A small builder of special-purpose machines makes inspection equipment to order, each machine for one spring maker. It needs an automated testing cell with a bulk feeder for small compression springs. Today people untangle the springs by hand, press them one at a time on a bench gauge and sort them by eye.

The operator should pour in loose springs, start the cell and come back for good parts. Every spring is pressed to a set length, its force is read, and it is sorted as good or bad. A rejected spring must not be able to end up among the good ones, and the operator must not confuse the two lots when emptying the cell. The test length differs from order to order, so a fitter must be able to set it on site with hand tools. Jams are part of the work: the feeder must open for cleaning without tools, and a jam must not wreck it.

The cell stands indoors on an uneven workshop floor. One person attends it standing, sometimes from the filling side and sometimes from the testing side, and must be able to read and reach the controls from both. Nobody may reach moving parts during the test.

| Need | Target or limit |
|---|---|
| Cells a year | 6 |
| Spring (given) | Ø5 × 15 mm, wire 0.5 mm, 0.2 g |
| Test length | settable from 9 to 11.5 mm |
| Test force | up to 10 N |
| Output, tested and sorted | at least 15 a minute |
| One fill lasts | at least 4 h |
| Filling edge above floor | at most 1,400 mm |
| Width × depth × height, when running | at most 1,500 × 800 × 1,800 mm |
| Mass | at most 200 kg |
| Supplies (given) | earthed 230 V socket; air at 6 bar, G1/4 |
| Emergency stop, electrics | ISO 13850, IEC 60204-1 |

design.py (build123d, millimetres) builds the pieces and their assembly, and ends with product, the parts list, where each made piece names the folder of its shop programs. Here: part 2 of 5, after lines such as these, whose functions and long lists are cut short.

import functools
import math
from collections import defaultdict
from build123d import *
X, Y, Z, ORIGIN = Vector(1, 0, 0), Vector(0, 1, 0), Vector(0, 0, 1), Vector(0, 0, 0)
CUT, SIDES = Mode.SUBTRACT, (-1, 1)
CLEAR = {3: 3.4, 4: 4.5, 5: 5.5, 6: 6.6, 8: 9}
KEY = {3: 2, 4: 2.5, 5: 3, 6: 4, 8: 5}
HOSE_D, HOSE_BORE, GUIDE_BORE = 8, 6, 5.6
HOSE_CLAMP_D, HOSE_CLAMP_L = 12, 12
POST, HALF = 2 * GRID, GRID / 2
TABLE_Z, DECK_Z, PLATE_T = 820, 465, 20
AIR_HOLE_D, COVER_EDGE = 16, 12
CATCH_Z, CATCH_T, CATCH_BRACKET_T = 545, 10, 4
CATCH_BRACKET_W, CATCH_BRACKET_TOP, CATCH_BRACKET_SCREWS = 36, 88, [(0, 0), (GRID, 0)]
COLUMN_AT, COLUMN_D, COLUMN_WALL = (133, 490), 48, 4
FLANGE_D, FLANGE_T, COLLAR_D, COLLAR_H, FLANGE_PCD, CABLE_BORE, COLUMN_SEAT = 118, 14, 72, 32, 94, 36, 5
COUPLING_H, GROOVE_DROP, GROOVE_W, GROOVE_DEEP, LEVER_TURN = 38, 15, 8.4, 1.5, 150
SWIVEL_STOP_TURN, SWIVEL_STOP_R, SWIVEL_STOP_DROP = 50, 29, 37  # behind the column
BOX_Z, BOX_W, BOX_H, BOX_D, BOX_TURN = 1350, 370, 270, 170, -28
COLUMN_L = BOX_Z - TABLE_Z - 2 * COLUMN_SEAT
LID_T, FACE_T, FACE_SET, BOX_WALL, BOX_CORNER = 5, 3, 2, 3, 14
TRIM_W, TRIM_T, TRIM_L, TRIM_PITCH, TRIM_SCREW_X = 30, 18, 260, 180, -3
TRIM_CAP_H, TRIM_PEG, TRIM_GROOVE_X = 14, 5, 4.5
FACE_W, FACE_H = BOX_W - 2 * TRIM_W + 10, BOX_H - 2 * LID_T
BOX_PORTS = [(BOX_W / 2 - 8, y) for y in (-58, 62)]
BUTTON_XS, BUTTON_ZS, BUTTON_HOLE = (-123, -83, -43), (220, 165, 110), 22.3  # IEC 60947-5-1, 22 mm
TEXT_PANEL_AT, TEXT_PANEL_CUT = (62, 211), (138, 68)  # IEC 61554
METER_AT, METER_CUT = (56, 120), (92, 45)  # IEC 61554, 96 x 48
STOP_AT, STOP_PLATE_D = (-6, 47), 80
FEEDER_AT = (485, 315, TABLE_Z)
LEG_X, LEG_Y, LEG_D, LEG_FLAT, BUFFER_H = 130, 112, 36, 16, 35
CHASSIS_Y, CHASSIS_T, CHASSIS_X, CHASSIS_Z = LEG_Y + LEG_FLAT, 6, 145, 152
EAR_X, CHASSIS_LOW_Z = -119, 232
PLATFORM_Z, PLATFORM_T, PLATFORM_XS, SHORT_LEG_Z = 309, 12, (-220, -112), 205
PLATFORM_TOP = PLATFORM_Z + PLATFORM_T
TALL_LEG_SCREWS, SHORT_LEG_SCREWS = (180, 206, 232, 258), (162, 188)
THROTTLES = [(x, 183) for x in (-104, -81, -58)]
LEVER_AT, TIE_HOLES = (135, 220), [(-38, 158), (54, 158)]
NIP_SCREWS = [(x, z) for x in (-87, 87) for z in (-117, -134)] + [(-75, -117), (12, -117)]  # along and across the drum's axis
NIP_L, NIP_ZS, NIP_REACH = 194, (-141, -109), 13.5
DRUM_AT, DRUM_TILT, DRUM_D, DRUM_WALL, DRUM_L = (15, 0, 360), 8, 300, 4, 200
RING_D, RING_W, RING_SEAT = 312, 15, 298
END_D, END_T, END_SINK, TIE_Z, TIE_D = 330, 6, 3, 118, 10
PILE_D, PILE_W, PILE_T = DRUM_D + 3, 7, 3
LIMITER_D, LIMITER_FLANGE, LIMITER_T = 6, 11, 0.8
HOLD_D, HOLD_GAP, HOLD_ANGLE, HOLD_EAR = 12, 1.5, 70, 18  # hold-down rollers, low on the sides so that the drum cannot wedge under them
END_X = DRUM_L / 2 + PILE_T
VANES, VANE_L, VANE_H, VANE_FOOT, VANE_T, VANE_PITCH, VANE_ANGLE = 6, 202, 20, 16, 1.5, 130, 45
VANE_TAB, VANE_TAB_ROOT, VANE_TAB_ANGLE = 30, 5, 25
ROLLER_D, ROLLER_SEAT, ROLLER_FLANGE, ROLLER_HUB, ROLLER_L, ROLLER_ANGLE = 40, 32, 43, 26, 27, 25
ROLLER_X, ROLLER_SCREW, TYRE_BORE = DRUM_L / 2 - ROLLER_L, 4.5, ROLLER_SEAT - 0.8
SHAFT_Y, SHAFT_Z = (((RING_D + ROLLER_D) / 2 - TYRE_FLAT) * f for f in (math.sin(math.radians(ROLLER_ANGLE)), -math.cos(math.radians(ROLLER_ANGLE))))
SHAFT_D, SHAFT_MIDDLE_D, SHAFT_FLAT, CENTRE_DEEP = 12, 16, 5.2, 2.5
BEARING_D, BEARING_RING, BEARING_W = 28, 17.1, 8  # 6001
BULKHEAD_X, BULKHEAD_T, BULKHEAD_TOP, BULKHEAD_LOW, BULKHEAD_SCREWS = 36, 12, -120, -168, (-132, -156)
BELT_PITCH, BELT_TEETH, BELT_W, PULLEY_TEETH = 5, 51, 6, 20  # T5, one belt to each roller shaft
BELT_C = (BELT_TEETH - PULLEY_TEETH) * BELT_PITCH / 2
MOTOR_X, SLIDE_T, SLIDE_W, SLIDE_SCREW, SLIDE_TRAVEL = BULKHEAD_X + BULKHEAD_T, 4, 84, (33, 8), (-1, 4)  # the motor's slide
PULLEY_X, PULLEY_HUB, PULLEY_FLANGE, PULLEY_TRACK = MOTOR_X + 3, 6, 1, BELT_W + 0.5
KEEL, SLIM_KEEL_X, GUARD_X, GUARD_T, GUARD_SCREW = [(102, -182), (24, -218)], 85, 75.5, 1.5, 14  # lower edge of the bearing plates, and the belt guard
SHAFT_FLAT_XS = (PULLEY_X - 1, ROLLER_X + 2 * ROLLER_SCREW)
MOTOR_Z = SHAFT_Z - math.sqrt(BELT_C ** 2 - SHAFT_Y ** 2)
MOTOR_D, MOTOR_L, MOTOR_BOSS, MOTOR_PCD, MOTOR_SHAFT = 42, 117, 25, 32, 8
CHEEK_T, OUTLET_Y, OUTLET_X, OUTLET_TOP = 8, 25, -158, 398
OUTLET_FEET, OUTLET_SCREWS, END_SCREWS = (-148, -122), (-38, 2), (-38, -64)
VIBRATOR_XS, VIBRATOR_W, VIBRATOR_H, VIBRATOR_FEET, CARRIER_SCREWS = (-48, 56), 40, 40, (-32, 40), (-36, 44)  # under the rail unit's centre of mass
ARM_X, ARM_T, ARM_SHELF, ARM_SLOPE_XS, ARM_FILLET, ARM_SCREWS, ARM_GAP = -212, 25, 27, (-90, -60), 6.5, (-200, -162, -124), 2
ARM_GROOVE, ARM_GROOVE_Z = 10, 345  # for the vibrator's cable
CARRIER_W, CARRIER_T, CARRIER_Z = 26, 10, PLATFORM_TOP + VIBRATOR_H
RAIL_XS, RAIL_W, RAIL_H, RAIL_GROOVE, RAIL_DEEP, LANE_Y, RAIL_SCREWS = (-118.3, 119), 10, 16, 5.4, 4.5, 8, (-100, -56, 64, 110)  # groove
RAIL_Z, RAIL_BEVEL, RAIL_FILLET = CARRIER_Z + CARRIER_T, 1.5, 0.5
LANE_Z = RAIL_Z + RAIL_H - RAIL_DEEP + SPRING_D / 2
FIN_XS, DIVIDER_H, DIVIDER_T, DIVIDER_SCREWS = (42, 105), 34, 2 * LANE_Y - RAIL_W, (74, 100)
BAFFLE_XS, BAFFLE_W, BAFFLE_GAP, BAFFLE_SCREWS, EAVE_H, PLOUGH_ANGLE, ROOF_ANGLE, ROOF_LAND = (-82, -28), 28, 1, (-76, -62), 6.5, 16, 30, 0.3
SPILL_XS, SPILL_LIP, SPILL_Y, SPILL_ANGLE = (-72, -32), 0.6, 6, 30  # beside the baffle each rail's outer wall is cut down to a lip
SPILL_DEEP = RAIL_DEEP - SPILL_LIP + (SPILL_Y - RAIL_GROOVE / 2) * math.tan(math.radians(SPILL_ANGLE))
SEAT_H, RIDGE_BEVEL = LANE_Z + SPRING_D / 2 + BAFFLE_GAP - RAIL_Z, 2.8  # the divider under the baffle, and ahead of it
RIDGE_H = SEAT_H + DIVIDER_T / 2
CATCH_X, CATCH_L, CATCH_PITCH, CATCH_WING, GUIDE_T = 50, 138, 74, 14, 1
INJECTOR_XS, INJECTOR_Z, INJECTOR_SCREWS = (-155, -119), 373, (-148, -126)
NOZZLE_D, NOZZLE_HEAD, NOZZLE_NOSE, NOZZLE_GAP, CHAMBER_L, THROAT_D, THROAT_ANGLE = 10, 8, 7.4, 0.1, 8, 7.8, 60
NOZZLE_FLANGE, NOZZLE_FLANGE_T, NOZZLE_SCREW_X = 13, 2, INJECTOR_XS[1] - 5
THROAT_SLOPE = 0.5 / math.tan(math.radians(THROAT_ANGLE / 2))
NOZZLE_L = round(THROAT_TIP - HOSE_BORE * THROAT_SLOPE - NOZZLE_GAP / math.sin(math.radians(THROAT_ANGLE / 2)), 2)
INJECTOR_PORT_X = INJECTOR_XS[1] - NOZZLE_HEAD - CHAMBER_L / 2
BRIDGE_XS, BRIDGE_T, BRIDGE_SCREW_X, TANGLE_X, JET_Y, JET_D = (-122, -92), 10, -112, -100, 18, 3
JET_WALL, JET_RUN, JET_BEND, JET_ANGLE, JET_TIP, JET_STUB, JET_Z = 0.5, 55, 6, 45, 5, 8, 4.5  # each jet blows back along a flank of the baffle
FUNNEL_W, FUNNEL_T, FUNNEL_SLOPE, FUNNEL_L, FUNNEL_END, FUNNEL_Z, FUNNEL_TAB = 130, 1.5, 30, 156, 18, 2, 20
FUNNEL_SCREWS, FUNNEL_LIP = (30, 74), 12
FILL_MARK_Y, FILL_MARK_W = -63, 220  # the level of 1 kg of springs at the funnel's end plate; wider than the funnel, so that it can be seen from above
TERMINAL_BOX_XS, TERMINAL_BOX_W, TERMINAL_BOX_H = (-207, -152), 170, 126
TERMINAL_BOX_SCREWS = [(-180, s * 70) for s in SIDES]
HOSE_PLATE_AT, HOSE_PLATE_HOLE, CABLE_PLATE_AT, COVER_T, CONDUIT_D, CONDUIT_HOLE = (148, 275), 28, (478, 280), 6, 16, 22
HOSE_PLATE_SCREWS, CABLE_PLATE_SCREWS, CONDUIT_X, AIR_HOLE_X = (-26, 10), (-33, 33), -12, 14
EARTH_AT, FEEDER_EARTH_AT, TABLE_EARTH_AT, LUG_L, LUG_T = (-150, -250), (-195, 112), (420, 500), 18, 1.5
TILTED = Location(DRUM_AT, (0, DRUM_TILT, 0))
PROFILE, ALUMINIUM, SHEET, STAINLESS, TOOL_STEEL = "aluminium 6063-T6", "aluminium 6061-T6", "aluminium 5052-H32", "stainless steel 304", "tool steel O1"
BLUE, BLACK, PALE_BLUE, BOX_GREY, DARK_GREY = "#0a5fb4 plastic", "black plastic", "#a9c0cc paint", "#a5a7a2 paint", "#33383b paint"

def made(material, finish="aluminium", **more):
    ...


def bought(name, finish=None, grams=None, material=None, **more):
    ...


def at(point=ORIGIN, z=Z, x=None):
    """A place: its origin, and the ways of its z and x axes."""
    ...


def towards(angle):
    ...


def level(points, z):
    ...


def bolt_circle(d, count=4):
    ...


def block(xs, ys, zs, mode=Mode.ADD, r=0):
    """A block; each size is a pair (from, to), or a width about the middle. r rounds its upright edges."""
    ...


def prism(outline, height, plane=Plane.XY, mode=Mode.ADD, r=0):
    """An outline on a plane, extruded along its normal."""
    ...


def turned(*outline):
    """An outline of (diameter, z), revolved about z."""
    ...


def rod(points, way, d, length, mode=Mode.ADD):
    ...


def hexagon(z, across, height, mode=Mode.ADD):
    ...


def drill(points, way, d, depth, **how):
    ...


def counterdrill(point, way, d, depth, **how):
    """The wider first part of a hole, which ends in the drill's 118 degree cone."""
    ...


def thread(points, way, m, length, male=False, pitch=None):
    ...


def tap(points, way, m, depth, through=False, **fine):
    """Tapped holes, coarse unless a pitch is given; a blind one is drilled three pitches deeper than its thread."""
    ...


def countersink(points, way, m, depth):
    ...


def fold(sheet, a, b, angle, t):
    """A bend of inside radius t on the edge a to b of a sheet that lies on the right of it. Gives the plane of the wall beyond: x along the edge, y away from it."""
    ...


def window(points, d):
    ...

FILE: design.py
@made(ALUMINIUM)
def make_switch_bracket():  # the door shuts against its switch, so two screws keep it from turning
    half = CATCH_BRACKET_W / 2
    toe = CATCH_BRACKET_SCREWS[1][0] + half
    with BuildPart() as plate:  # its origin lies on the slot of the rear hood rail
        prism([(-half, -half), (toe, -half), (toe, half), (half, half), (half, CATCH_BRACKET_TOP), (-half, CATCH_BRACKET_TOP)], CATCH_BRACKET_T, r=3)
        drill(level(CATCH_BRACKET_SCREWS, CATCH_BRACKET_T), -Z, CLEAR[6], CATCH_BRACKET_T)
        tap([(0, CATCH_Z - DECK_Z - HALF + s * 15, CATCH_BRACKET_T) for s in SIDES], -Z, 4, CATCH_BRACKET_T, through=True)
    return plate.part


@bought("coded door safety switch 24 V, two channels, with 30 N holding magnet", "#30343a plastic", 70, "PBT-GF30")
def make_door_switch():
    with BuildPart() as switch:
        block(30, 50, (0, 26), r=3)
        drill([(0, s * 15, 26) for s in SIDES], -Z, CLEAR[4], 26)
    return switch.part


@bought("coded magnet for the door safety switch", "#30343a plastic", 30, "PBT-GF30")
def make_door_magnet():
    with BuildPart() as magnet:
        block(44, 26, (0, CATCH_T), r=3)
        countersink([(0, 0, CATCH_T)], -Z, 6, CATCH_T)
    return magnet.part


# ---------------------------------------------------------------- Column and control box

@made(ALUMINIUM, DARK_GREY)
def make_column_foot():
    bore = COLUMN_D + 0.3
    with BuildPart() as foot:
        turned((CABLE_BORE, 0), (FLANGE_D, 0), (FLANGE_D, FLANGE_T - 3), (FLANGE_D - 6, FLANGE_T), (COLLAR_D, FLANGE_T), (COLLAR_D, COLLAR_H - 3), (COLLAR_D - 6, COLLAR_H),
               (bore + 2, COLLAR_H), (bore, COLLAR_H - 1), (bore, COLUMN_SEAT), (CABLE_BORE, COLUMN_SEAT))
        countersink(level(bolt_circle(FLANGE_PCD), FLANGE_T), -Z, 8, FLANGE_T)
        for way in (X, Y):
            tap([way * COLLAR_D / 2 + Z * (FLANGE_T + 8)], -way, 8, (COLLAR_D - COLUMN_D) / 2 + 1, through=True)
    return foot.part


@made(STAINLESS, "stainless steel")
def make_column():
    bore, groove, middle = COLUMN_D - 2 * COLUMN_WALL, COLUMN_D - 2 * GROOVE_DEEP, COLUMN_L - GROOVE_DROP
    with BuildPart() as tube:  # the tip of the swivel lever runs in the groove and keeps the box on
        turned((bore, 0), (COLUMN_D, 0), (COLUMN_D, middle - GROOVE_W / 2), (groove, middle - GROOVE_W / 2), (groove, middle + GROOVE_W / 2), (COLUMN_D, middle + GROOVE_W / 2),
               (COLUMN_D, COLUMN_L - 1), (COLUMN_D - 2, COLUMN_L), (bore, COLUMN_L))
        tap([Z * (COLUMN_L - SWIVEL_STOP_DROP) + towards(SWIVEL_STOP_TURN) * COLUMN_D / 2], -towards(SWIVEL_STOP_TURN), 4, COLUMN_WALL + 0.5, through=True)
    return tube.part


@made(ALUMINIUM, DARK_GREY)
def make_swivel_coupling():
    bore = COLUMN_D + 0.2
    with BuildPart() as coupling:  # its top is z = 0
        turned((CABLE_BORE, 0), (FLANGE_D - 4, 0), (FLANGE_D, -2), (FLANGE_D, 5 - COUPLING_H), (FLANGE_D - 10, -COUPLING_H),
               (bore + 2, -COUPLING_H), (bore, 1 - COUPLING_H), (bore, -COLUMN_SEAT), (CABLE_BORE, -COLUMN_SEAT))
        tap(level(bolt_circle(FLANGE_PCD), 0), -Z, 6, 13)
        tap([towards(LEVER_TURN) * SWIVEL_STOP_R - Z * COUPLING_H], Z, 5, 9.5)
        mouth = Z * -(COLUMN_SEAT + GROOVE_DROP)
        counterdrill(mouth + towards(LEVER_TURN) * FLANGE_D / 2, -towards(LEVER_TURN), CLEAR[8], 15)
        tap([mouth + towards(LEVER_TURN) * (FLANGE_D / 2 - 15)], -towards(LEVER_TURN), 8, (FLANGE_D - COLUMN_D) / 2 - 14, through=True)
    return coupling.part


def clamping_lever(m, stud, hub, arm):
    turned((0, 0), (hub - 4, 0), (hub - 4, 5), (hub, 6), (hub - 2, hub + 6), (0, hub + 6))
    prism([(0, hub - 6), (0, hub + 4), (arm, hub + 14), (arm, hub + 8)], hub * 0.6, Plane.XZ.offset(-hub * 0.3), r=2)
    thread([ORIGIN], -Z, m, stud, male=True)


@bought("clamping lever 63, stud M8 x 40 with brass tip", BLACK, 60, "zinc")
def make_swivel_lever():
    with BuildPart() as lever:
        clamping_lever(8, 40, 18, 60)
    return lever.part


@made(PROFILE, BOX_GREY)
def make_box_side():
    outer, inner, half = BOX_W / 2, BOX_W / 2 - TRIM_W, BOX_D / 2
    with BuildPart() as side:  # a channel with grooves for the front and rear plates, and two screw ports
        block((inner, outer), BOX_D, FACE_H)
        fillet(side.edges().filter_by(Axis.Z).group_by(Axis.X)[-1].sort_by(Axis.Y)[-1], BOX_CORNER)
        prism([(inner, 8 - half), (inner + 8, 8 - half), (inner + 8, 4 - half), (outer - BOX_WALL, 4 - half), (outer - BOX_WALL, half - 13), (outer - 6, half - 7), (outer - 12, half - 4),
               (inner + 8, half - 4), (inner + 8, half - 8), (inner, half - 8)], FACE_H, Plane.XY.offset(-FACE_H / 2), CUT)
        for s in SIDES:
            block((inner, FACE_W / 2 + 0.2), (s * (half - FACE_SET), s * (half - FACE_SET - FACE_T - 0.2)), FACE_H, CUT)
        rod(level(BOX_PORTS, -FACE_H / 2), Z, 11, FACE_H)
        window(BOX_PORTS, 4.2)
        for s in SIDES:
            tap(level(BOX_PORTS, s * FACE_H / 2), Z * -s, 5, 14)
        drill([(outer - TRIM_W / 2 + TRIM_SCREW_X, -half, s * TRIM_PITCH / 2) for s in SIDES], Y, CLEAR[4], 4)
    return side.part


def trim_section(z, length):
    """The back of the trim is y = 0."""
    with BuildSketch(Plane.XY.offset(z), mode=Mode.PRIVATE) as section:
        Rectangle(TRIM_W, TRIM_T, align=(Align.CENTER, Align.MAX))
        fillet(section.vertices().group_by(Axis.Y)[0], 9)
        with Locations(*[(s * (TRIM_W / 2 + 2), -5) for s in SIDES]):  # finger grooves
            Circle(3.5, mode=CUT)
        with Locations(*[(s * TRIM_GROOVE_X, -TRIM_T) for s in SIDES]):  # grooves down the front
            Circle(1, mode=CUT)
    extrude(section.sketch, length, dir=Z)


@made(PROFILE, "#85877f paint")
def make_box_trim():
    with BuildPart() as trim:
        trim_section(-TRIM_L / 2, TRIM_L)
        tap([(TRIM_SCREW_X, 0, s * TRIM_PITCH / 2) for s in SIDES], -Y, 4, 10)
        for s in SIDES:
            drill([(0, -TRIM_T / 2, s * TRIM_L / 2)], Z * -s, TRIM_PEG, 12)
    return trim.part


@bought("end cap with ribbed peg for the enclosure's corner trim", "#85877f plastic", 7, "PA6")
def make_trim_cap():
    with BuildPart() as cap:
        trim_section(0, TRIM_CAP_H)
        block(TRIM_W, (-TRIM_T, 0), (0, 0.6), CUT)  # a shadow seam
        block(TRIM_W - 8, (3 - TRIM_T, 0), (0, 0.6))
        rod([Y * -TRIM_T / 2], -Z, TRIM_PEG + 0.06, 10)  # its ribs are crushed to this in the hole
    return cap.part


def box_ports():
    return [(s * x, y) for x, y in BOX_PORTS for s in SIDES]


def box_lid():
    with BuildSketch(mode=Mode.PRIVATE) as plan:
        Rectangle(BOX_W, BOX_D)
        fillet(plan.vertices().group_by(Axis.Y)[-1], BOX_CORNER)
    extrude(plan.sketch, LID_T)


@made(SHEET, BOX_GREY)
def make_box_top():
    with BuildPart() as lid:
        box_lid()
        countersink(level(box_ports(), LID_T), -Z, 5, LID_T)
    return lid.part


@made(SHEET, BOX_GREY)
def make_box_bottom():
    with BuildPart() as lid:
        box_lid()
        window([(0, 0)], CABLE_BORE)
        window(bolt_circle(FLANGE_PCD), CLEAR[6])
        countersink(level(box_ports(), 0), Z, 5, LID_T)
    return lid.part


@made(SHEET, BOX_GREY)
def make_box_front():
    with BuildPart() as plate:  # seen from the front, with the box's underside at y = 0
        block(FACE_W, (LID_T, BOX_H - LID_T - 0.2), (-FACE_T, 0))
        window([(x, z) for x in BUTTON_XS for z in BUTTON_ZS] + [STOP_AT], BUTTON_HOLE)
        for middle, (w, h) in ((TEXT_PANEL_AT, TEXT_PANEL_CUT), (METER_AT, METER_CUT)):
            with Locations(middle):
                Box(w + 0.5, h + 0.5, 2 * FACE_T, mode=CUT)
    return plate.part


@made(SHEET, BOX_GREY)
def make_box_back():
    with BuildPart() as plate:
        block(FACE_W, (LID_T, BOX_H - LID_T - 0.2), (-FACE_T, 0))
    return plate.part


def pilot_body():
    """Neck and contact block of a 22 mm device; the panel's face is z = 0."""
    thread([(0, 0, 2)], -Z, 22, 20, male=True)
    block(15, 15, (-48, -18))


@bought("label holder 30 x 48 with front ring, for 22 mm devices", BLACK, 4, "PA6")
def make_label_holder():
    with BuildPart() as holder:
        rod([ORIGIN], Z, 30, 10)
        block(30, (0, 33), (0, 2))
        block(27, (16, 32), (1, 2), CUT)
        rod([(0, 0, 2)], Z, 24.2, 8, CUT)
        window([(0, 0)], BUTTON_HOLE)
    return holder.part


@bought("self-adhesive blank label 27 x 16", "aluminium", 1, "aluminium")
def make_label():
    with BuildPart() as label:
        block(26.6, (16.2, 31.8), (1, 2))
    return label.part


@bought("22 mm push button, {}, 24 V, with lamp", "{} plastic", 35, "PA6")
def make_button(colour):
    with BuildPart() as button:
        turned((0, 2), (24, 2), (24, 11), (20, 13), (0, 13))
        pilot_body()
    return button.part


@bought("22 mm selector switch, two positions, 24 V", BLACK, 38, "PA6")
def make_selector():
    with BuildPart() as switch:
        rod([(0, 0, 2)], Z, 24, 10)
        block(7, 23, (12, 25), r=3)
        pilot_body()
    return switch.part


@bought("22 mm blanking plug", "#a5a7a2 plastic", 6, "PA6")
def make_blanking_plug():
    with BuildPart() as plug:
        turned((0, 0), (30, 0), (30, 3), (26, 5), (0, 5))
        thread([ORIGIN], -Z, 22, 18, male=True)
    return plug.part


@bought("emergency stop button 22 mm, two opening contacts, turn to release", "#d2281a plastic", 70, "PA6")
def make_stop_button():
    with BuildPart() as button:
        turned((0, 2), (30, 2), (30, 14), (24, 16), (24, 26), (32, 28), (32, 40), (24, 45), (0, 46))
        pilot_body()
    return button.part


@bought("yellow plate 80 for an emergency stop", "#e0c820 plastic", 10, "ABS")
def make_stop_plate():
    with BuildPart() as plate:
        turned((BUTTON_HOLE, 0), (STOP_PLATE_D, 0), (STOP_PLATE_D, 2), (BUTTON_HOLE, 2))
    return plate.part


@bought("ring nut M22 x 1.5 for 22 mm devices", BLACK, 4, "PA6")
def make_device_ring():
    with BuildPart() as ring:
        rod([ORIGIN], -Z, 29, 8)
        thread([ORIGIN], -Z, 22, 8)
    return ring.part


@bought("mounting clip frame for a panel cut-out {}", BLACK, material="PA6")
def make_panel_clip(size):
    w, h = map(int, size.split("x"))
    with BuildPart() as clip:
        block(w + 8, h + 8, (-10, 0), r=2)
        block(w, h, (-10, 0), CUT)
    return clip.part


@bought("text panel 148 x 76, two lines, 24 V 3 W", "#b4b4b0 plastic", 230, "ABS")
def make_text_panel():
    with BuildPart() as unit:
        block(148, 76, (0, 5), r=3)
        block(TEXT_PANEL_CUT[0], TEXT_PANEL_CUT[1], (-27, 0))
        block((-54, 26), (-6, 20), (4, 5), CUT)
    return unit.part


@bought("text panel 148 x 76, two lines, 24 V 3 W", "#8aa63c plastic", 15, "glass")
def make_text_display():
    with BuildPart() as glass:
        block((-54, 26), (-6, 20), (4, 5))
    return glass.part


@bought("text panel 148 x 76, two lines, 24 V 3 W", "#666c74 plastic", 5, "PET")
def make_text_keys():
    with BuildPart() as foil:
        prism([(-54, -27), (64, -27), (64, 30), (34, 30), (34, -24), (-54, -24)], 0.2, Plane.XY.offset(5))
        for x, y in [(-44 + 20 * k, -19) for k in range(4)] + [(x, y) for x in (41, 57) for y in (23, 9, -5, -19)]:
            block((x - 5.5, x + 5.5), (y - 5.5, y + 5.5), (5, 6))
    return foil.part


@bought("panel meter 96 x 48, five red digits, 24 V 3 W", "#1f8a80 plastic", 220, "ABS")
def make_force_meter():
    with BuildPart() as meter:
        block(96, 48, (0, 7), r=2)
        block(METER_CUT[0], METER_CUT[1], (-95, 0))
        block(86, (-11, 20), (6, 7), CUT)
        for x in (-30, -10, 10, 32):
            block((x - 6, x + 6), (-21, -14), (7, 7.6))
    return meter.part


@bought("panel meter 96 x 48, five red digits, 24 V 3 W", "#a01018 plastic", 10, "acrylic")
def make_meter_display():
    with BuildPart() as glass:
        block(86, (-11, 20), (6, 7))
    return glass.part


# ---------------------------------------------------------------- Feeder: chassis

def tilted(x, z):
    """Feeder x, z of a point that is given along and across the drum's axis."""
    point = (TILTED * Pos(x, 0, z)).position
    return point.X, point.Z


def on_end_plate(side, z):
    """Feeder x, z of the outer face of an end plate, at the height z."""
    x0, z0 = tilted(side * (END_X + END_T), 0)
    return x0 + (z - z0) * math.tan(math.radians(DRUM_TILT)), z


def chassis_screws():
    return [(-LEG_X, z) for z in TALL_LEG_SCREWS] + [(LEG_X, z) for z in SHORT_LEG_SCREWS] + [tilted(s * (BULKHEAD_X + BULKHEAD_T / 2), z) for s in SIDES for z in BULKHEAD_SCREWS]


@bought("rubber buffer 36 x 35, stud M8 and tapped M8, 55 Shore", "black rubber", 70, "steel and rubber")
def make_leg_buffer():
    with BuildPart() as buffer:
        turned((0, 0), (LEG_D, 0), (LEG_D, BUFFER_H), (0, BUFFER_H))
        thread([(0, 0, BUFFER_H)], Z, 8, 15, male=True)
        thread([ORIGIN], Z, 8, 12)
    return buffer.part


def leg(top, screw_zs):
    """A round leg with a flat on -y for the side plate; heights count from the table."""
    rod([(0, 0, BUFFER_H)], Z, LEG_D, top - BUFFER_H)
    block(LEG_D, (-LEG_D, -LEG_FLAT), (CHASSIS_Z, top), CUT)
    tap([(0, 0, BUFFER_H)], Z, 8, 18)
    tap([(0, -LEG_FLAT, z) for z in screw_zs], Y, 5, 12)


@made(ALUMINIUM)
def make_tall_leg():
    with BuildPart() as bar:
        leg(PLATFORM_Z, TALL_LEG_SCREWS)
        tap([(0, 0, PLATFORM_Z)], -Z, 8, 18)
    return bar.part


@made(ALUMINIUM)
def make_short_leg():
    with BuildPart() as bar:
        leg(SHORT_LEG_Z, SHORT_LEG_SCREWS)
    return bar.part


@made(ALUMINIUM, PALE_BLUE)
def make_side_plate():
    ear_z = CHASSIS_LOW_Z + (CHASSIS_X - EAR_X) * math.tan(math.radians(DRUM_TILT))
    with BuildPart() as plate:  # drawn flat: y is the height above the table
        prism([(-CHASSIS_X, CHASSIS_Z), (CHASSIS_X, CHASSIS_Z), (CHASSIS_X, CHASSIS_LOW_Z), (EAR_X, ear_z), (EAR_X, PLATFORM_Z - 0.5), (-CHASSIS_X, PLATFORM_Z - 0.5)], CHASSIS_T, r=3)
        window(chassis_screws(), CLEAR[5])
        window([LEVER_AT], CLEAR[6])
        window(THROTTLES, 8.4)
        drill(level([tilted(*spot) for spot in NIP_SCREWS] + TIE_HOLES, 0), Z, CLEAR[3], CHASSIS_T)
    return plate.part


@made(SHEET)
def make_nip_guard():  # closes the gap between side plate and drum, over the rollers
    t, edge = GUARD_T, NIP_ZS[1] - 2 * GUARD_T
    with BuildPart() as guard:  # lies on the side plate at z = 0, and fits either side
        block(NIP_L, (NIP_ZS[0], edge), (0, t))
        for s in SIDES:
            block((s * (BULKHEAD_X - 1), s * (BULKHEAD_X + BULKHEAD_T + 1)), (NIP_ZS[0], BULKHEAD_TOP + 0.5), (0, t), CUT)
        window(sorted({(s * x, z) for x, z in NIP_SCREWS for s in SIDES}), CLEAR[3])
        prism([(0, 0), (NIP_L, 0), (NIP_L, NIP_REACH - 2 * t), (0, NIP_REACH - 2 * t)], t, fold(Plane.XY, (-NIP_L / 2, edge), (NIP_L / 2, edge), 90, t))
    return guard.part


@made(ALUMINIUM, PALE_BLUE)
def make_platform():
    with BuildPart() as plate:
        block(PLATFORM_XS, 2 * (CHASSIS_Y + CHASSIS_T), (0, PLATFORM_T), r=3)
        countersink([(-LEG_X, s * LEG_Y, PLATFORM_T) for s in SIDES], -Z, 8, PLATFORM_T)
        countersink(level(TERMINAL_BOX_SCREWS, PLATFORM_T), -Z, 5, PLATFORM_T)
        countersink([(x, s * (OUTLET_Y + CHEEK_T / 2), 0) for x in OUTLET_FEET for s in SIDES], Z, 4, PLATFORM_T)
        countersink([(x, 0, 0) for x in ARM_SCREWS], Z, 6, PLATFORM_T)
        tap(level([FEEDER_EARTH_AT], 0), Z, 4, 8)
    return plate.part


def bulkhead(keel_x):
    """A cross plate under the drum, whose axis is z; the seats of the 6001 bearings open toward z = 0."""
    half = [(CHASSIS_Y, BULKHEAD_TOP), (CHASSIS_Y, BULKHEAD_LOW), (KEEL[0][0], BULKHEAD_LOW), (keel_x, KEEL[0][1]), KEEL[1]]
    prism(half + [(-x, y) for x, y in half[::-1]], BULKHEAD_T, r=3)
    window([(0, 0)], RING_D)
    window([(0, MOTOR_Z + SLIDE_TRAVEL[0])], MOTOR_D + 2)  # the motor slides in this slot
    block(MOTOR_D + 2, (MOTOR_Z + SLIDE_TRAVEL[0], 0), (0, BULKHEAD_T), CUT)
    seats = [(s * SHAFT_Y, SHAFT_Z) for s in SIDES]
    drill(level(seats, 0), Z, BEARING_D, BEARING_W, bore=True)
    window(seats, BEARING_D - 5)
    for s in SIDES:
        tap([(s * CHASSIS_Y, y, BULKHEAD_T / 2) for y in BULKHEAD_SCREWS], X * -s, 5, 12)


@made(ALUMINIUM)
def make_bearing_plate():
    with BuildPart() as plate:
        bulkhead(SLIM_KEEL_X)  # clear of the throttle valves
    return plate.part


@made(ALUMINIUM)
def make_motor_plate():
    with BuildPart() as plate:
        bulkhead(KEEL[0][0])
        tap([(s * SLIDE_SCREW[0], MOTOR_Z + SLIDE_SCREW[1], 0) for s in SIDES], Z, 5, BULKHEAD_T, through=True)
        tap([(s * GUARD_SCREW, KEEL[1][1], BULKHEAD_T / 2) for s in SIDES], Y, 4, 6)
    return plate.part


@made(ALUMINIUM)
def make_motor_slide():  # up, it slackens both belts; pressed down and clamped, it tensions them
    with BuildPart() as plate:
        block(SLIDE_W, MOTOR_D, (0, SLIDE_T), r=4)
        window([(0, 0)], MOTOR_BOSS + 0.3)
        drill(level(bolt_circle(MOTOR_PCD), 0), Z, CLEAR[4], SLIDE_T)
        with BuildSketch(), Locations(*[(s * SLIDE_SCREW[0], SLIDE_SCREW[1] - sum(SLIDE_TRAVEL) / 2) for s in SIDES]):
            SlotCenterToCenter(SLIDE_TRAVEL[1] - SLIDE_TRAVEL[0], CLEAR[5], rotation=90)
        extrude(amount=SLIDE_T, mode=CUT)
    return plate.part


@made(SHEET)
def make_belt_guard():  # a tray round both belts and all three pulleys, which motor plate and drum close
    t, reach, relief = GUARD_T, GUARD_X - BULKHEAD_X - 2 * GUARD_T, 2
    top, outer, inner = Vector(KEEL[0][0] - t, BULKHEAD_TOP - 2), Vector(KEEL[0][0] - t, KEEL[0][1] + t), Vector(KEEL[1][0], KEEL[1][1] + t)
    half, slant = [tuple(p)[:2] for p in (inner, outer, top)], (outer - inner).normalized()
    with BuildPart() as guard:  # its face is z = 0, across the drum's axis; its flanges reach back to the motor plate
        prism(half + [(-x, y) for x, y in half[::-1]], t)
        window([(0, 0)], RING_D)
        for s in SIDES:  # it goes on from below, past the hubs of the rollers
            window([(s * SHAFT_Y, SHAFT_Z)], ROLLER_HUB + 3)
            block(tuple(s * SHAFT_Y + k * (ROLLER_HUB + 3) / 2 for k in SIDES), (SHAFT_Z, 0), (0, t), CUT)
        foot, width = fold(Plane.XY, (inner.X - relief, inner.Y), (relief - inner.X, inner.Y), 90, t), 2 * (inner.X - relief)
        prism([(0, 0), (width, 0), (width, reach), (0, reach)], t, foot)
        rod([foot.from_local_coords((width / 2 + s * GUARD_SCREW, reach - BULKHEAD_T / 2)) for s in SIDES], foot.z_dir, CLEAR[4], t, CUT)
        for a, b in ((top, outer + Y * relief), (outer - slant * relief, inner + slant * relief)):
            for s in SIDES:
                wall, width = fold(Plane.XY, *[(s * p.X, p.Y) for p in (a, b)][::s], 90, t), (a - b).length
                prism([(0, 0), (width, 0), (width, reach - BULKHEAD_T - 1), (0, reach - BULKHEAD_T - 1)], t, wall)
    return guard.part


@bought("panel throttle valve for 4 mm tube, neck M8", "nickel", 30, "brass")
def make_throttle_valve():
    with BuildPart() as valve:  # the inner face of the side plate is z = 0
        block(13, (-12, 6.5), (-28, 0), r=2)
        thread([ORIGIN], Z, 8, CHASSIS_T + 8, male=True)
    return valve.part


@bought("panel nut M8 with knurled throttle knob", "chrome", 10, "brass")
def make_throttle_knob():
    with BuildPart() as knob:  # the knob turns on the needle, apart from the nut
        hexagon(0, 15, 3)
        turned((0, 3), (14, 3), (14, 13), (11, 15), (0, 15))
        thread([ORIGIN], Z, 8, 10)
    return knob.part


@bought("terminal box 170 x 126 x 55 with 16 terminals and glands, IP65", PALE_BLUE, 750, "aluminium")
def make_terminal_box():
    x0, x1 = TERMINAL_BOX_XS
    with BuildPart() as box:  # hangs under the platform, whose underside is z = 0
        block((x0, x1), TERMINAL_BOX_W, (-TERMINAL_BOX_H, 0), r=4)
        block((x0 + 12, x0 + 13), TERMINAL_BOX_W, (-TERMINAL_BOX_H, 0), CUT)  # seam of the lid
        block((x0 + 12, x0 + 13), TERMINAL_BOX_W - 2, (1 - TERMINAL_BOX_H, -1))
        rod([(x0, s * 75, z) for s in SIDES for z in (-10, 10 - TERMINAL_BOX_H)], X, 7, 2, CUT)
        rod([(-180, CABLE_PLATE_AT[1] - FEEDER_AT[1], -TERMINAL_BOX_H)], -Z, 24, 8)
        rod([(-180, y, -TERMINAL_BOX_H) for y in (-66, 0, 24, 48)], -Z, 15, 8)
        thread(level(TERMINAL_BOX_SCREWS, 0), -Z, 5, 10)
    return box.part


@made(ALUMINIUM)
def make_hose_plate():
    with BuildPart() as plate:
        block(76, 30, (0, COVER_T), r=3)
        drill([(HOSE_PLATE_HOLE, 0, COVER_T)], -Z, HOSE_CLAMP_D + 0.5, COVER_T)  # the hose clamp stands through it
        countersink([(x, 0, COVER_T) for x in HOSE_PLATE_SCREWS], -Z, 5, COVER_T)
    return plate.part


@made(ALUMINIUM)
def make_cable_plate():
    with BuildPart() as plate:
        block(84, 40, (0, COVER_T), r=3)
        window([(CONDUIT_X, 0)], CONDUIT_HOLE)
        window([(AIR_HOLE_X, 0)], AIR_HOLE_D)
        countersink([(x, 0, COVER_T) for x in CABLE_PLATE_SCREWS], -Z, 5, COVER_T)
    return plate.part

# ---------------------------------------------------------------- Feeder: drum drive

@made(STAINLESS, "stainless steel")
def make_roller_shaft():
    seat, end, shoulder = SHAFT_D + 0.01, SHAFT_D - 0.03, BULKHEAD_X + BEARING_W + 1
    half = [(SHAFT_MIDDLE_D, BULKHEAD_X), (seat, BULKHEAD_X), (seat, shoulder), (end, shoulder + 0.5), (end, DRUM_L / 2 - 0.5), (end - 1, DRUM_L / 2), (2.9, DRUM_L / 2), (0, DRUM_L / 2 - CENTRE_DEEP)]
    with BuildPart() as shaft:
        turned(*half, *[(d, -z) for d, z in half[::-1]])
        for s in SIDES:  # flats for the set screws
            block((SHAFT_FLAT, SHAFT_D), SHAFT_D, tuple(s * x for x in SHAFT_FLAT_XS), CUT)
    return shaft.part


@made(ALUMINIUM)
def make_roller():
    tread = ROLLER_L - RING_W - 0.5
    with BuildPart() as roller:  # its flange takes the thrust of the tilted drum
        turned((SHAFT_D + 1, 0), (ROLLER_HUB - 1, 0), (ROLLER_HUB, 0.5), (ROLLER_HUB, 2 * ROLLER_SCREW), (ROLLER_FLANGE, 2 * ROLLER_SCREW), (ROLLER_FLANGE, tread), (ROLLER_SEAT, tread),
               (ROLLER_SEAT, ROLLER_L - 1), (ROLLER_SEAT - 1, ROLLER_L), (SHAFT_D, ROLLER_L), (SHAFT_D, 0.5))
        tap([(ROLLER_HUB / 2, 0, ROLLER_SCREW)], -X, 4, (ROLLER_HUB - SHAFT_D) / 2 + 1, through=True)
    return roller.part


@made("TPU", "#7a4a22 plastic")
def make_roller_tyre():
    with BuildPart() as tyre:
        turned((TYRE_BORE, 0), (ROLLER_D, 0), (ROLLER_D, RING_W + 0.5), (TYRE_BORE, RING_W + 0.5))
    return tyre.part


@bought("BEARING 6001")
def make_bearing_inner_ring():
    with BuildPart() as ring:
        turned((SHAFT_D + 0.6, 0), (BEARING_RING, 0), (BEARING_RING, BEARING_W), (SHAFT_D + 0.6, BEARING_W), (SHAFT_D, BEARING_W - 0.3), (SHAFT_D, 0.3))
    return ring.part


@bought("BEARING 6001")
def make_bearing_outer_ring():
    with BuildPart() as ring:
        turned((BEARING_RING + 0.6, 0), (BEARING_D - 0.6, 0), (BEARING_D, 0.3), (BEARING_D, BEARING_W - 0.3), (BEARING_D - 0.6, BEARING_W), (BEARING_RING + 0.6, BEARING_W))
    return ring.part


@bought("dc gear motor 24 V 50 W input, planetary 51 : 1, 110 rpm, 2.7 N m", "steel", 720, "steel and zinc")
def make_drum_motor():
    with BuildPart() as motor:  # gearbox 51 : 1 in front, brushed motor behind it
        turned((0, -MOTOR_L), (MOTOR_D - 3, -MOTOR_L), (MOTOR_D - 1, 1 - MOTOR_L), (MOTOR_D - 1, -50), (MOTOR_D, -50), (MOTOR_D, 0), (MOTOR_BOSS, 0), (MOTOR_BOSS, 2.5),
               (MOTOR_SHAFT + 0.06, 2.5), (MOTOR_SHAFT + 0.06, -12), (0, -12))
        thread(level(bolt_circle(MOTOR_PCD), 0), -Z, 4, 8)
    return motor.part


@bought("dc gear motor 24 V 50 W input, planetary 51 : 1, 110 rpm, 2.7 N m", "steel", 14, "steel")
def make_motor_shaft():
    with BuildPart() as shaft:
        rod([(0, 0, -11.9)], Z, MOTOR_SHAFT, 33.9)
        block((MOTOR_SHAFT / 2 - 1, MOTOR_SHAFT), MOTOR_SHAFT, (3, 22), CUT)
    return shaft.part


@bought(lambda bore: f"timing pulley T5, 20 teeth, {'two flanged tracks for 6 mm belts' if bore == MOTOR_SHAFT else '15 wide, without flanges'}, bore {bore}", "aluminium", 32, "aluminium 6061")
def make_pulley(bore):
    with BuildPart() as pulley:  # the motor's pulley guides each belt; the belts slide on to the other two from the end
        with BuildSketch(Plane.XY.offset(PULLEY_HUB)):
            Circle(15.5)
            with PolarLocations(15.5, PULLEY_TEETH):
                Polygon((0.3, 1.7), (-1.95, 0.9), (-1.95, -0.9), (0.3, -1.7), align=None, mode=CUT)
        extrude(amount=2 * (PULLEY_FLANGE + PULLEY_TRACK))
        if bore == MOTOR_SHAFT:
            rod([(0, 0, PULLEY_HUB + k * (PULLEY_FLANGE + PULLEY_TRACK)) for k in range(3)], Z, 36, PULLEY_FLANGE)
        rod([ORIGIN], Z, 23, PULLEY_HUB)
        window([(0, 0)], bore)
        thread([(11.5, 0, PULLEY_HUB / 2)], -X, 4, 12.5 - bore / 2)
    return pulley.part


def on_belt(s, out):
    """The point that lies s along the belt's pitch line, and out beyond it."""
    r, lap = PULLEY_TEETH * BELT_PITCH / (2 * math.pi), BELT_TEETH * BELT_PITCH / 2
    back, s = divmod(s, lap)
    turn = max(s - BELT_C, 0) / r
    x, y = min(s, BELT_C) - BELT_C / 2 + (r + out) * math.sin(turn), -(r + out) * math.cos(turn)
    return (-x, -y) if back else (x, y)


@bought("timing belt T5, 6 wide, endless, 255 long, 51 teeth", "black rubber", 3.7, "rubber", flexible=True)
def make_belt():
    tooth = [(-1.3, -0.5), (-0.9, -1.7), (0.9, -1.7), (1.3, -0.5)]
    with BuildPart() as belt:
        with BuildSketch():
            SlotCenterToCenter(BELT_C, PULLEY_TEETH * BELT_PITCH / math.pi + 1)
            Polygon(*[on_belt((k + 0.5) * BELT_PITCH + s, out) for k in range(BELT_TEETH) for s, out in tooth], align=None, mode=CUT)
        extrude(amount=BELT_W / 2, both=True)
    return belt.part


# ---------------------------------------------------------------- Feeder: drum, end plates and funnel

@made("acrylic", "clear")
def make_drum_shell():
    half = [(DRUM_D, DRUM_L / 2 - RING_W), (RING_SEAT, DRUM_L / 2 - RING_W), (RING_SEAT, DRUM_L / 2), (DRUM_D - 2 * DRUM_WALL, DRUM_L / 2)]
    with BuildPart() as shell:  # cast tube strays by a millimetre, so each ring has a machined seat and shoulder
        turned(*half, *[(d, -z) for d, z in half[::-1]])
        for k in range(VANES):
            out = towards((k + 0.5) * 360 / VANES)
            drill([out * DRUM_D / 2 + Z * s * VANE_PITCH / 2 for s in SIDES], -out, CLEAR[3], DRUM_WALL + 1)
    return shell.part


@made("acrylic", "clear")
def make_running_ring():
    with BuildPart() as ring:
        turned((RING_SEAT + 0.2, 0), (RING_D, 0), (RING_D, RING_W), (RING_SEAT + 0.2, RING_W))
    return ring.part


@made(STAINLESS, "stainless steel")
def make_vane():
    with BuildPart() as vane:  # a scoop that leans the way the drum turns: it holds the springs until they are over the rails
        block(VANE_L, VANE_FOOT, (0, VANE_T))
        window([(s * VANE_PITCH / 2, 0) for s in SIDES], CLEAR[3])
        blade = fold(Plane.XY, (-VANE_L / 2, VANE_FOOT / 2), (VANE_L / 2, VANE_FOOT / 2), VANE_ANGLE, VANE_T)
        a, b = Vector(VANE_L - VANE_TAB, VANE_H), Vector(VANE_L, VANE_TAB_ROOT)
        prism([(0, 0), (VANE_L, 0), tuple(b)[:2], tuple(a)[:2], (0, VANE_H)], VANE_T, blade)
        tab = fold(blade, a, b, -VANE_TAB_ANGLE, VANE_T)  # at the low end this corner throws the last springs back over the rails
        corner = Plane(a, b - a, Z).to_local_coords(Vector(VANE_L, VANE_H))
        prism([(0, 0), ((b - a).length, 0), (corner.X, corner.Y)], VANE_T, tab)
    return vane.part


def hold_downs():
    return [tuple(towards(90 + s * HOLD_ANGLE) * ((RING_D + HOLD_D) / 2 + HOLD_GAP))[:2] for s in SIDES]


def end_plate(screws):
    """A clear disc whose inner face is z = 0; y points up, across the drum's axis. The screw heads lie under that face, each on a steel sleeve."""
    with BuildSketch(mode=Mode.PRIVATE) as plan:
        Circle(END_D / 2)
        with Locations(*hold_downs()):
            Circle(HOLD_EAR / 2)
        fillet([v for v in plan.vertices() if v.Y > 1 and abs(Vector(v).length - END_D / 2) < 0.01], 8)
    extrude(plan.sketch, END_T)
    spots = [(s * x, y) for s in SIDES for x, y in screws]
    drill(level(spots, 0), Z, LIMITER_FLANGE + 0.6, END_SINK, flat=True)
    drill(level(spots, END_SINK), Z, LIMITER_D + 0.2, END_T - END_SINK)
    drill([(0, TIE_Z, 0)], Z, CLEAR[6], END_T)
    drill(level(hold_downs(), 0), Z, 4.2, END_T)


@made("PC", "clear")
def make_outlet_end_plate():
    across = lambda z: (z - tilted(-END_X - END_T / 2, 0)[1]) / math.cos(math.radians(DRUM_TILT))
    with BuildPart() as plate:
        end_plate([(OUTLET_Y + CHEEK_T / 2, y) for y in OUTLET_SCREWS])
        block(CARRIER_W + 4, (across(PLATFORM_TOP - ARM_GAP), across(LANE_Z + 6)), (0, END_T), CUT, r=3.5)
        drill([(s * JET_Y, across(OUTLET_TOP + JET_Z), 0) for s in SIDES], Z, JET_D + 1.5, END_T)
    return plate.part


@made("PC", "clear")
def make_funnel_end_plate():
    with BuildPart() as plate:
        end_plate([(CHASSIS_Y - CHEEK_T / 2, y) for y in END_SCREWS] + [(funnel_screw_y(), FUNNEL_Z + y) for y in FUNNEL_SCREWS])
        block(FUNNEL_W - 4, (FUNNEL_Z - 11, FUNNEL_Z + 50), (0, END_T), CUT, r=3.5)
        block(FILL_MARK_W, (FILL_MARK_Y - 1.1, FILL_MARK_Y + 1.1), (END_T - 0.5, END_T), CUT, r=1)
    return plate.part


@bought("flanged compression limiter for M4, 4.3 x 6 x 3, flange 11", "zinc steel", 0.8, "mild steel")
def make_compression_limiter():  # takes the screw's force past the polycarbonate
    with BuildPart() as sleeve:
        turned((4.3, -LIMITER_T), (LIMITER_FLANGE, -LIMITER_T), (LIMITER_FLANGE, 0), (LIMITER_D, 0), (LIMITER_D, END_T - END_SINK), (4.3, END_T - END_SINK))
    return sleeve.part


@bought("stud roller 12 x 8, acetal tyre on a ball bearing, stud M4 x 14", "steel", 3, "steel")
def make_hold_down_stud():
    with BuildPart() as stud:  # its shoulder is z = 0
        turned((0, -9), (7, -9), (7, -8.2), (5, -8.2), (5, -1), (7, -1), (7, 0), (0, 0))
        hexagon(-9, KEY[4], 2.5, CUT)
        thread([ORIGIN], Z, 4, 14, male=True)
    return stud.part


@bought("stud roller 12 x 8, acetal tyre on a ball bearing, stud M4 x 14", "white plastic", 2, "acetal (POM)")
def make_hold_down_roller():
    with BuildPart() as wheel:
        turned((5.06, -8.1), (7.4, -8.1), (7.4, -9), (HOLD_D, -9), (HOLD_D, -1.1), (5.06, -1.1))
    return wheel.part


@bought("self-adhesive nylon pile strip 7 x 4, laid in a ring", "#4a3c34 felt", 8, "PA6")
def make_drum_wiper():
    with BuildPart() as ring:  # its 4 mm pile is bent to this height by the drum
        turned((PILE_D - PILE_W, 0), (PILE_D + PILE_W, 0), (PILE_D + PILE_W, PILE_T), (PILE_D - PILE_W, PILE_T))
    return ring.part


@made(ALUMINIUM)
def make_tie_rod():
    with BuildPart() as bar:
        rod([(0, 0, -END_X)], Z, TIE_D, 2 * END_X)
        for s in SIDES:
            tap([(0, 0, s * END_X)], Z * -s, 6, 14)
    return bar.part


@bought("ball knob 22 with stud M6 x 16", BLACK, 14, "bakelite")
def make_end_knob():
    with BuildPart() as knob:
        rod([ORIGIN], Z, 12, 12)
        with Locations((0, 0, 18)):
            Sphere(11)
        thread([ORIGIN], -Z, 6, 16, male=True)
    return knob.part


@made(ALUMINIUM)
def make_outlet_cheek():
    with BuildPart() as cheek:  # drawn flat: y is the height above the table
        prism([(OUTLET_X, PLATFORM_TOP), on_end_plate(-1, PLATFORM_TOP), on_end_plate(-1, OUTLET_TOP), (OUTLET_X, OUTLET_TOP)], CHEEK_T, r=1)
        countersink([(x, LANE_Z, CHEEK_T) for x in INJECTOR_SCREWS], -Z, 4, CHEEK_T)
        countersink([(x, LANE_Z, 0) for x in INJECTOR_SCREWS], Z, 4, CHEEK_T)
        tap([(x, PLATFORM_TOP, CHEEK_T / 2) for x in OUTLET_FEET], Y, 4, 10)
        tap([(BRIDGE_SCREW_X, OUTLET_TOP, CHEEK_T / 2)], -Y, 4, 8)
        tap(level([tilted(-END_X - END_T, z) for z in OUTLET_SCREWS], CHEEK_T / 2), -towards(-DRUM_TILT), 4, 11)
    return cheek.part


@made(ALUMINIUM)
def make_end_cheek():
    with BuildPart() as cheek:  # drawn flat: y is the height above the table
        prism([on_end_plate(1, SHORT_LEG_Z), (CHASSIS_X, SHORT_LEG_Z), (CHASSIS_X, PLATFORM_Z - 4), (CHASSIS_X - 12, PLATFORM_Z + 8), on_end_plate(1, PLATFORM_Z + 8)], CHEEK_T, r=3)
        tap(level([LEVER_AT], CHEEK_T), -Z, 6, CHEEK_T, through=True)
        tap(level([tilted(END_X + END_T, z) for z in END_SCREWS], CHEEK_T / 2), towards(-DRUM_TILT), 4, 11)
    return cheek.part


@bought("clamping lever 40, stud M6 x 14", BLACK, 25, "zinc")
def make_end_lever():
    with BuildPart() as lever:
        clamping_lever(6, 14, 14, 40)
    return lever.part


def funnel_screw_y():
    return FUNNEL_W / 2 + 3 * FUNNEL_T + FUNNEL_TAB - 8


def funnel_rim():
    """The two ends of a side wall's level top edge, as x, z in the funnel's own frame: at the end wall, and at the drum."""
    up, mouth, start = towards(90 - FUNNEL_SLOPE), towards(90 - FUNNEL_SLOPE - DRUM_TILT), Vector(0, 2 * FUNNEL_T)
    outer = Vector(FUNNEL_L, 2 * FUNNEL_T) + up * FUNNEL_END
    return outer, start + mouth * ((outer - start).dot(up) / mouth.dot(up))


@made("steel DC01", DARK_GREY)
def make_funnel():
    t, mouth = FUNNEL_T, towards(90 - FUNNEL_SLOPE - DRUM_TILT)
    outer, inner = (p - Vector(0, 2 * t) for p in funnel_rim())
    with BuildPart() as funnel:  # its sloping floor lies on z = 0 and runs uphill along x
        block((0, FUNNEL_L), FUNNEL_W, (0, t))
        block((-FUNNEL_LIP, 0), FUNNEL_W - 9, (0, t))  # the lip leads through the end plate
        end = fold(Plane.XY, (FUNNEL_L, FUNNEL_W / 2 - 0.5), (FUNNEL_L, 0.5 - FUNNEL_W / 2), 90 - FUNNEL_SLOPE, t)
        prism([(0, 0), (FUNNEL_W - 1, 0), (FUNNEL_W - 1, FUNNEL_END), (0, FUNNEL_END)], t, end)
        for s in SIDES:
            wall = fold(Plane.XY, *[(0, s * FUNNEL_W / 2), (FUNNEL_L, s * FUNNEL_W / 2)][::s], 90, t)
            on_wall = lambda p: (p.X if s > 0 else FUNNEL_L - p.X, p.Y)
            prism([on_wall(p) for p in (ORIGIN, X * FUNNEL_L, outer, inner)], t, wall)
            tab = fold(wall, *[on_wall(mouth * (FUNNEL_SCREWS[0] - 10)), on_wall(mouth * (FUNNEL_SCREWS[1] + 10))][::s], -90, t)
            length = FUNNEL_SCREWS[1] - FUNNEL_SCREWS[0] + 20
            prism([(0, 0), (length, 0), (length, FUNNEL_TAB), (0, FUNNEL_TAB)], t, tab)
            rod([tab.from_local_coords((x, FUNNEL_TAB - 8)) for x in (10, length - 10)], tab.z_dir, CLEAR[4] + 0.5, t, CUT)
    return funnel.part


@made("steel DC01", DARK_GREY)
def make_funnel_lid():
    length, half = round((funnel_rim()[0] - funnel_rim()[1]).length) - 2, FUNNEL_W / 2 + FUNNEL_T + 0.4
    with BuildPart() as lid:  # its underside is z = 0, and it runs from the funnel's end wall toward -x
        block((-length, 3), 2 * half + 2 * FUNNEL_T, (0, FUNNEL_T))
        window([(-16, 0)], CLEAR[4])
        for s in SIDES:
            skirt = fold(Plane.XY, *[(-length, s * (half + FUNNEL_T)), (3, s * (half + FUNNEL_T))][::s], -90, FUNNEL_T)
            prism([(0, 0), (length + 3, 0), (length + 3, 8), (0, 8)], FUNNEL_T, skirt)
    return lid.part


@bought("flat knob 28, tapped M4", BLACK, 8, "bakelite")
def make_lid_knob():
    with BuildPart() as knob:
        turned((0, 0), (14, 0), (14, 5), (28, 7), (28, 11), (24, 13), (0, 13))
        thread([ORIGIN], Z, 4, 8)
    return knob.part


# ---------------------------------------------------------------- Feeder: rails and injectors

@made(ALUMINIUM, PALE_BLUE)
def make_vibrator_arm():
    low, step, top = PLATFORM_TOP - ARM_SHELF, VIBRATOR_XS[0] - ARM_GAP, CARRIER_Z - ARM_GAP
    with BuildPart() as arm:  # drawn flat: y is the height above the table. It reaches from the platform into the drum
        prism([(ARM_X, PLATFORM_TOP), (ARM_SLOPE_XS[0], PLATFORM_TOP), (ARM_SLOPE_XS[1], low), (VIBRATOR_XS[1], low), (VIBRATOR_XS[1], PLATFORM_TOP), (step, PLATFORM_TOP), (step, top), (ARM_X, top)], ARM_T)
        fillet(arm.edges().filter_by(Axis.Z).group_by(Axis.Y)[1].sort_by(Axis.X)[1:3], ARM_FILLET)
        block((ARM_X, step), tuple(ARM_GROOVE_Z + s * ARM_GROOVE / 2 for s in SIDES), (ARM_T - ARM_GROOVE, ARM_T), CUT)
        tap([(x, PLATFORM_TOP, ARM_T / 2) for x in ARM_SCREWS], Y, 6, 14.5)
        countersink([(x, low, ARM_T / 2) for x in VIBRATOR_FEET], Y, 4, ARM_SHELF)
    return arm.part


@bought("linear vibrator, solenoid actuator on leaf springs, closed case, 230 V 15 W, stroke 0.5", PALE_BLUE, 700, "steel")
def make_vibrator_base():
    with BuildPart() as base:  # countermass, magnet and two slanted leaf spring packs lie inside
        block(VIBRATOR_XS, VIBRATOR_W, (0, VIBRATOR_H - 11))
        chamfer(base.edges().filter_by(Axis.Y).group_by(Axis.Z)[0], 5)
        block((VIBRATOR_XS[0] + 1, VIBRATOR_XS[1] - 1), VIBRATOR_W - 2, (VIBRATOR_H - 11, VIBRATOR_H - 10))  # lip seal
        thread([(x, 0, 0) for x in VIBRATOR_FEET], Z, 4, 10)
    return base.part


@bought("linear vibrator, solenoid actuator on leaf springs, closed case, 230 V 15 W, stroke 0.5", "aluminium", 110, "aluminium")
def make_vibrator_top():
    with BuildPart() as top:  # springs slide off its shoulders
        block(VIBRATOR_XS, VIBRATOR_W, (VIBRATOR_H - 10, VIBRATOR_H))
        chamfer(top.edges().filter_by(Axis.X).group_by(Axis.Z)[-1], (VIBRATOR_W - CARRIER_W) / 2)
        thread([(x, 0, VIBRATOR_H) for x in CARRIER_SCREWS], -Z, 5, 8)
    return top.part


def catch_screws():
    return [CATCH_X + s * CATCH_PITCH / 2 for s in SIDES]


@made(ALUMINIUM)
def make_rail_carrier():
    with BuildPart() as bar:
        block(RAIL_XS, CARRIER_W, (0, CARRIER_T))
        countersink([(x, 0, CARRIER_T) for x in CARRIER_SCREWS], -Z, 5, CARRIER_T)
        countersink([(x, s * LANE_Y, 0) for x in RAIL_SCREWS for s in SIDES] + [(x, 0, 0) for x in BAFFLE_SCREWS + DIVIDER_SCREWS], Z, 3, CARRIER_T)
        for s in SIDES:
            tap([(x, s * CARRIER_W / 2, CARRIER_T / 2) for x in catch_screws()], Y * -s, 3, 8)
    return bar.part


def feed_rail(side):
    """The groove is as wide as a spring, and its bevels lead springs in. The spillway on the outer side holds a lying spring, and lets go of what the baffle pushes aside."""
    block(RAIL_XS, RAIL_W, (0, RAIL_H))
    half = [(RAIL_GROOVE / 2, RAIL_H - RAIL_DEEP), (RAIL_GROOVE / 2, RAIL_H - RAIL_BEVEL), (RAIL_GROOVE / 2 + RAIL_BEVEL, RAIL_H)]
    with BuildSketch(Plane.YZ.offset(RAIL_XS[0]), mode=Mode.PRIVATE) as groove:
        Polygon(*half, *[(-y, z) for y, z in half[::-1]], align=None)
        fillet(groove.vertices().group_by(Axis.Y)[0], RAIL_FILLET)
    extrude(groove.sketch, RAIL_XS[1] - RAIL_XS[0], dir=X, mode=CUT)
    y, z, rise = side * SPILL_Y, RAIL_H - SPILL_DEEP, SPILL_DEEP + 0.2
    reach = rise / math.tan(math.radians(SPILL_ANGLE))
    prism([(y, z), (y + reach, z + rise), (y - reach, z + rise)], SPILL_XS[1] - SPILL_XS[0], Plane.YZ.offset(SPILL_XS[0]), CUT)
    with Locations(*[(x, y, z + rise / 2) for x in SPILL_XS]):
        Cone(0, reach, rise, rotation=(0, 0, side * 90), mode=CUT)
    tap([(x, 0, 0) for x in RAIL_SCREWS], Z, 3, 7)


@made(TOOL_STEEL, "steel")
def make_feed_rail():
    with BuildPart() as rail:
        feed_rail(-1)
    return rail.part


@made(TOOL_STEEL, "steel")
def make_rear_feed_rail():
    with BuildPart() as rail:
        feed_rail(1)
    return rail.part


@made("acetal (POM)", "#2f5fa8 plastic")
def make_lane_divider():
    (x0, x1), (fin0, fin1), ramp = RAIL_XS, FIN_XS, BAFFLE_XS[1]
    with BuildPart() as fin:  # drawn flat: y is the height above the carrier. It fills the whole gap between the rails, and its ridge sheds springs into the lanes
        prism([(x0, 0), (x1, 0), (x1, RIDGE_H), (fin1, RIDGE_H), (fin1, DIVIDER_H), (fin0, DIVIDER_H), (fin0, RIDGE_H), (x0, RIDGE_H)], DIVIDER_T, Plane.XY.offset(-DIVIDER_T / 2))
        fillet(fin.edges().filter_by(Axis.Z).filter_by_position(Axis.X, fin0, fin1), 4)
        chamfer([e for e in fin.edges().filter_by(Axis.Z, reverse=True) if e.center().Y > SEAT_H], RIDGE_BEVEL)
        prism([(x0, SEAT_H), (ramp, SEAT_H), (ramp + 4 * DIVIDER_T, SEAT_H + DIVIDER_T), (x0, SEAT_H + DIVIDER_T)], DIVIDER_T, Plane.XY.offset(-DIVIDER_T / 2), CUT)  # the baffle's seat
        drill([(x, 0, 0) for x in BAFFLE_SCREWS], Y, 3.1, SEAT_H)
        tap([(x, 0, 0) for x in DIVIDER_SCREWS], Y, 3, 8)
    return fin.part


@made(STAINLESS, "stainless steel")
def make_catch_plate():
    top = CARRIER_T / 2 + RAIL_H
    with BuildPart() as plate:  # lies against the side of carrier and rail at z = 0
        block(CATCH_L, (-CARRIER_T / 2, top), (0, GUIDE_T))
        window([(s * CATCH_PITCH / 2, 0) for s in SIDES], CLEAR[3])
        wing = fold(Plane.XY, (-CATCH_L / 2, top), (CATCH_L / 2, top), 60, GUIDE_T)
        prism([(0, 0), (CATCH_L, 0), (CATCH_L - 4, CATCH_WING), (4, CATCH_WING)], GUIDE_T, wing)
    return plate.part


@made("aluminium 7075-T6", "#55575a anodised aluminium")
def make_baffle():  # a plough over both lanes: it turns riding, leaning and upright springs over the spillways, back into the drum
    (x0, x1), half, land = BAFFLE_XS, BAFFLE_W / 2, ROOF_LAND
    top = EAVE_H + (half - land) * math.tan(math.radians(ROOF_ANGLE))
    roof = [(half, 0), (half, EAVE_H), (land, top)]
    plough = [(x0, -half), (x1 - (half - land) / math.tan(math.radians(PLOUGH_ANGLE)), -half), (x1, -land)]
    with BuildPart() as baffle:  # only one lying spring passes under z = 0
        prism(roof + [(-y, z) for y, z in roof[::-1]], x1 - x0, Plane.YZ.offset(x0))
        prism(plough + [(x, -y) for x, y in plough[::-1]], top + 1, mode=Mode.INTERSECT)
        tap([(x, 0, 0) for x in BAFFLE_SCREWS], Z, 3, 9)
    return baffle.part


@made(ALUMINIUM)
def make_injector_block():
    x0, x1 = INJECTOR_XS
    lanes = [s * LANE_Y for s in SIDES]
    with BuildPart() as body:  # air leaves the ring chamber round each nozzle by a conical gap that aims down the hose
        block(INJECTOR_XS, 2 * OUTLET_Y, (INJECTOR_Z, OUTLET_TOP))
        drill([(x1, y, LANE_Z) for y in lanes], -X, HOSE_BORE, x1 - x0)
        drill([(x1, y, LANE_Z) for y in lanes], -X, NOZZLE_D, NOZZLE_HEAD + CHAMBER_L, bore=True)
        drill([(x1, y, LANE_Z) for y in lanes], -X, NOZZLE_FLANGE + 0.3, NOZZLE_FLANGE_T, flat=True)
        tap([(NOZZLE_SCREW_X, y, INJECTOR_Z) for y in lanes], Z, 3, LANE_Z - INJECTOR_Z - 4, through=True)
        with Locations(*[at((x1 - NOZZLE_HEAD - CHAMBER_L, y, LANE_Z), -X) for y in lanes]):
            Cone(THROAT_D / 2, 0, THROAT_D * THROAT_SLOPE, align=(Align.CENTER, Align.CENTER, Align.MIN), mode=CUT)
        drill([(x0, y, LANE_Z) for y in lanes], X, HOSE_CLAMP_D, HOSE_CLAMP_L, bore=True)
        tap([(INJECTOR_PORT_X, y, OUTLET_TOP) for y in lanes], -Z, 5, OUTLET_TOP - LANE_Z - 4, through=True)
        for s in SIDES:
            tap([(x, s * OUTLET_Y, LANE_Z) for x in INJECTOR_SCREWS], Y * -s, 4, 7)
    return body.part


@made("stainless steel 303", "stainless steel")
def make_injector_nozzle():  # slides in against its flange, which sets the gap; a set screw holds it, so it comes out for cleaning
    seat, cone = NOZZLE_D - 0.02, round(NOZZLE_L - (NOZZLE_NOSE - HOSE_BORE) * THROAT_SLOPE, 2)
    with BuildPart() as nozzle:
        turned((GUIDE_BORE + 2, 0), (NOZZLE_FLANGE, 0), (NOZZLE_FLANGE, NOZZLE_FLANGE_T), (seat, NOZZLE_FLANGE_T), (seat, NOZZLE_HEAD - 0.5), (NOZZLE_D - 0.5, NOZZLE_HEAD),
               (NOZZLE_NOSE, NOZZLE_HEAD), (NOZZLE_NOSE, cone), (HOSE_BORE, NOZZLE_L), (GUIDE_BORE, NOZZLE_L), (GUIDE_BORE, 1))
    return nozzle.part
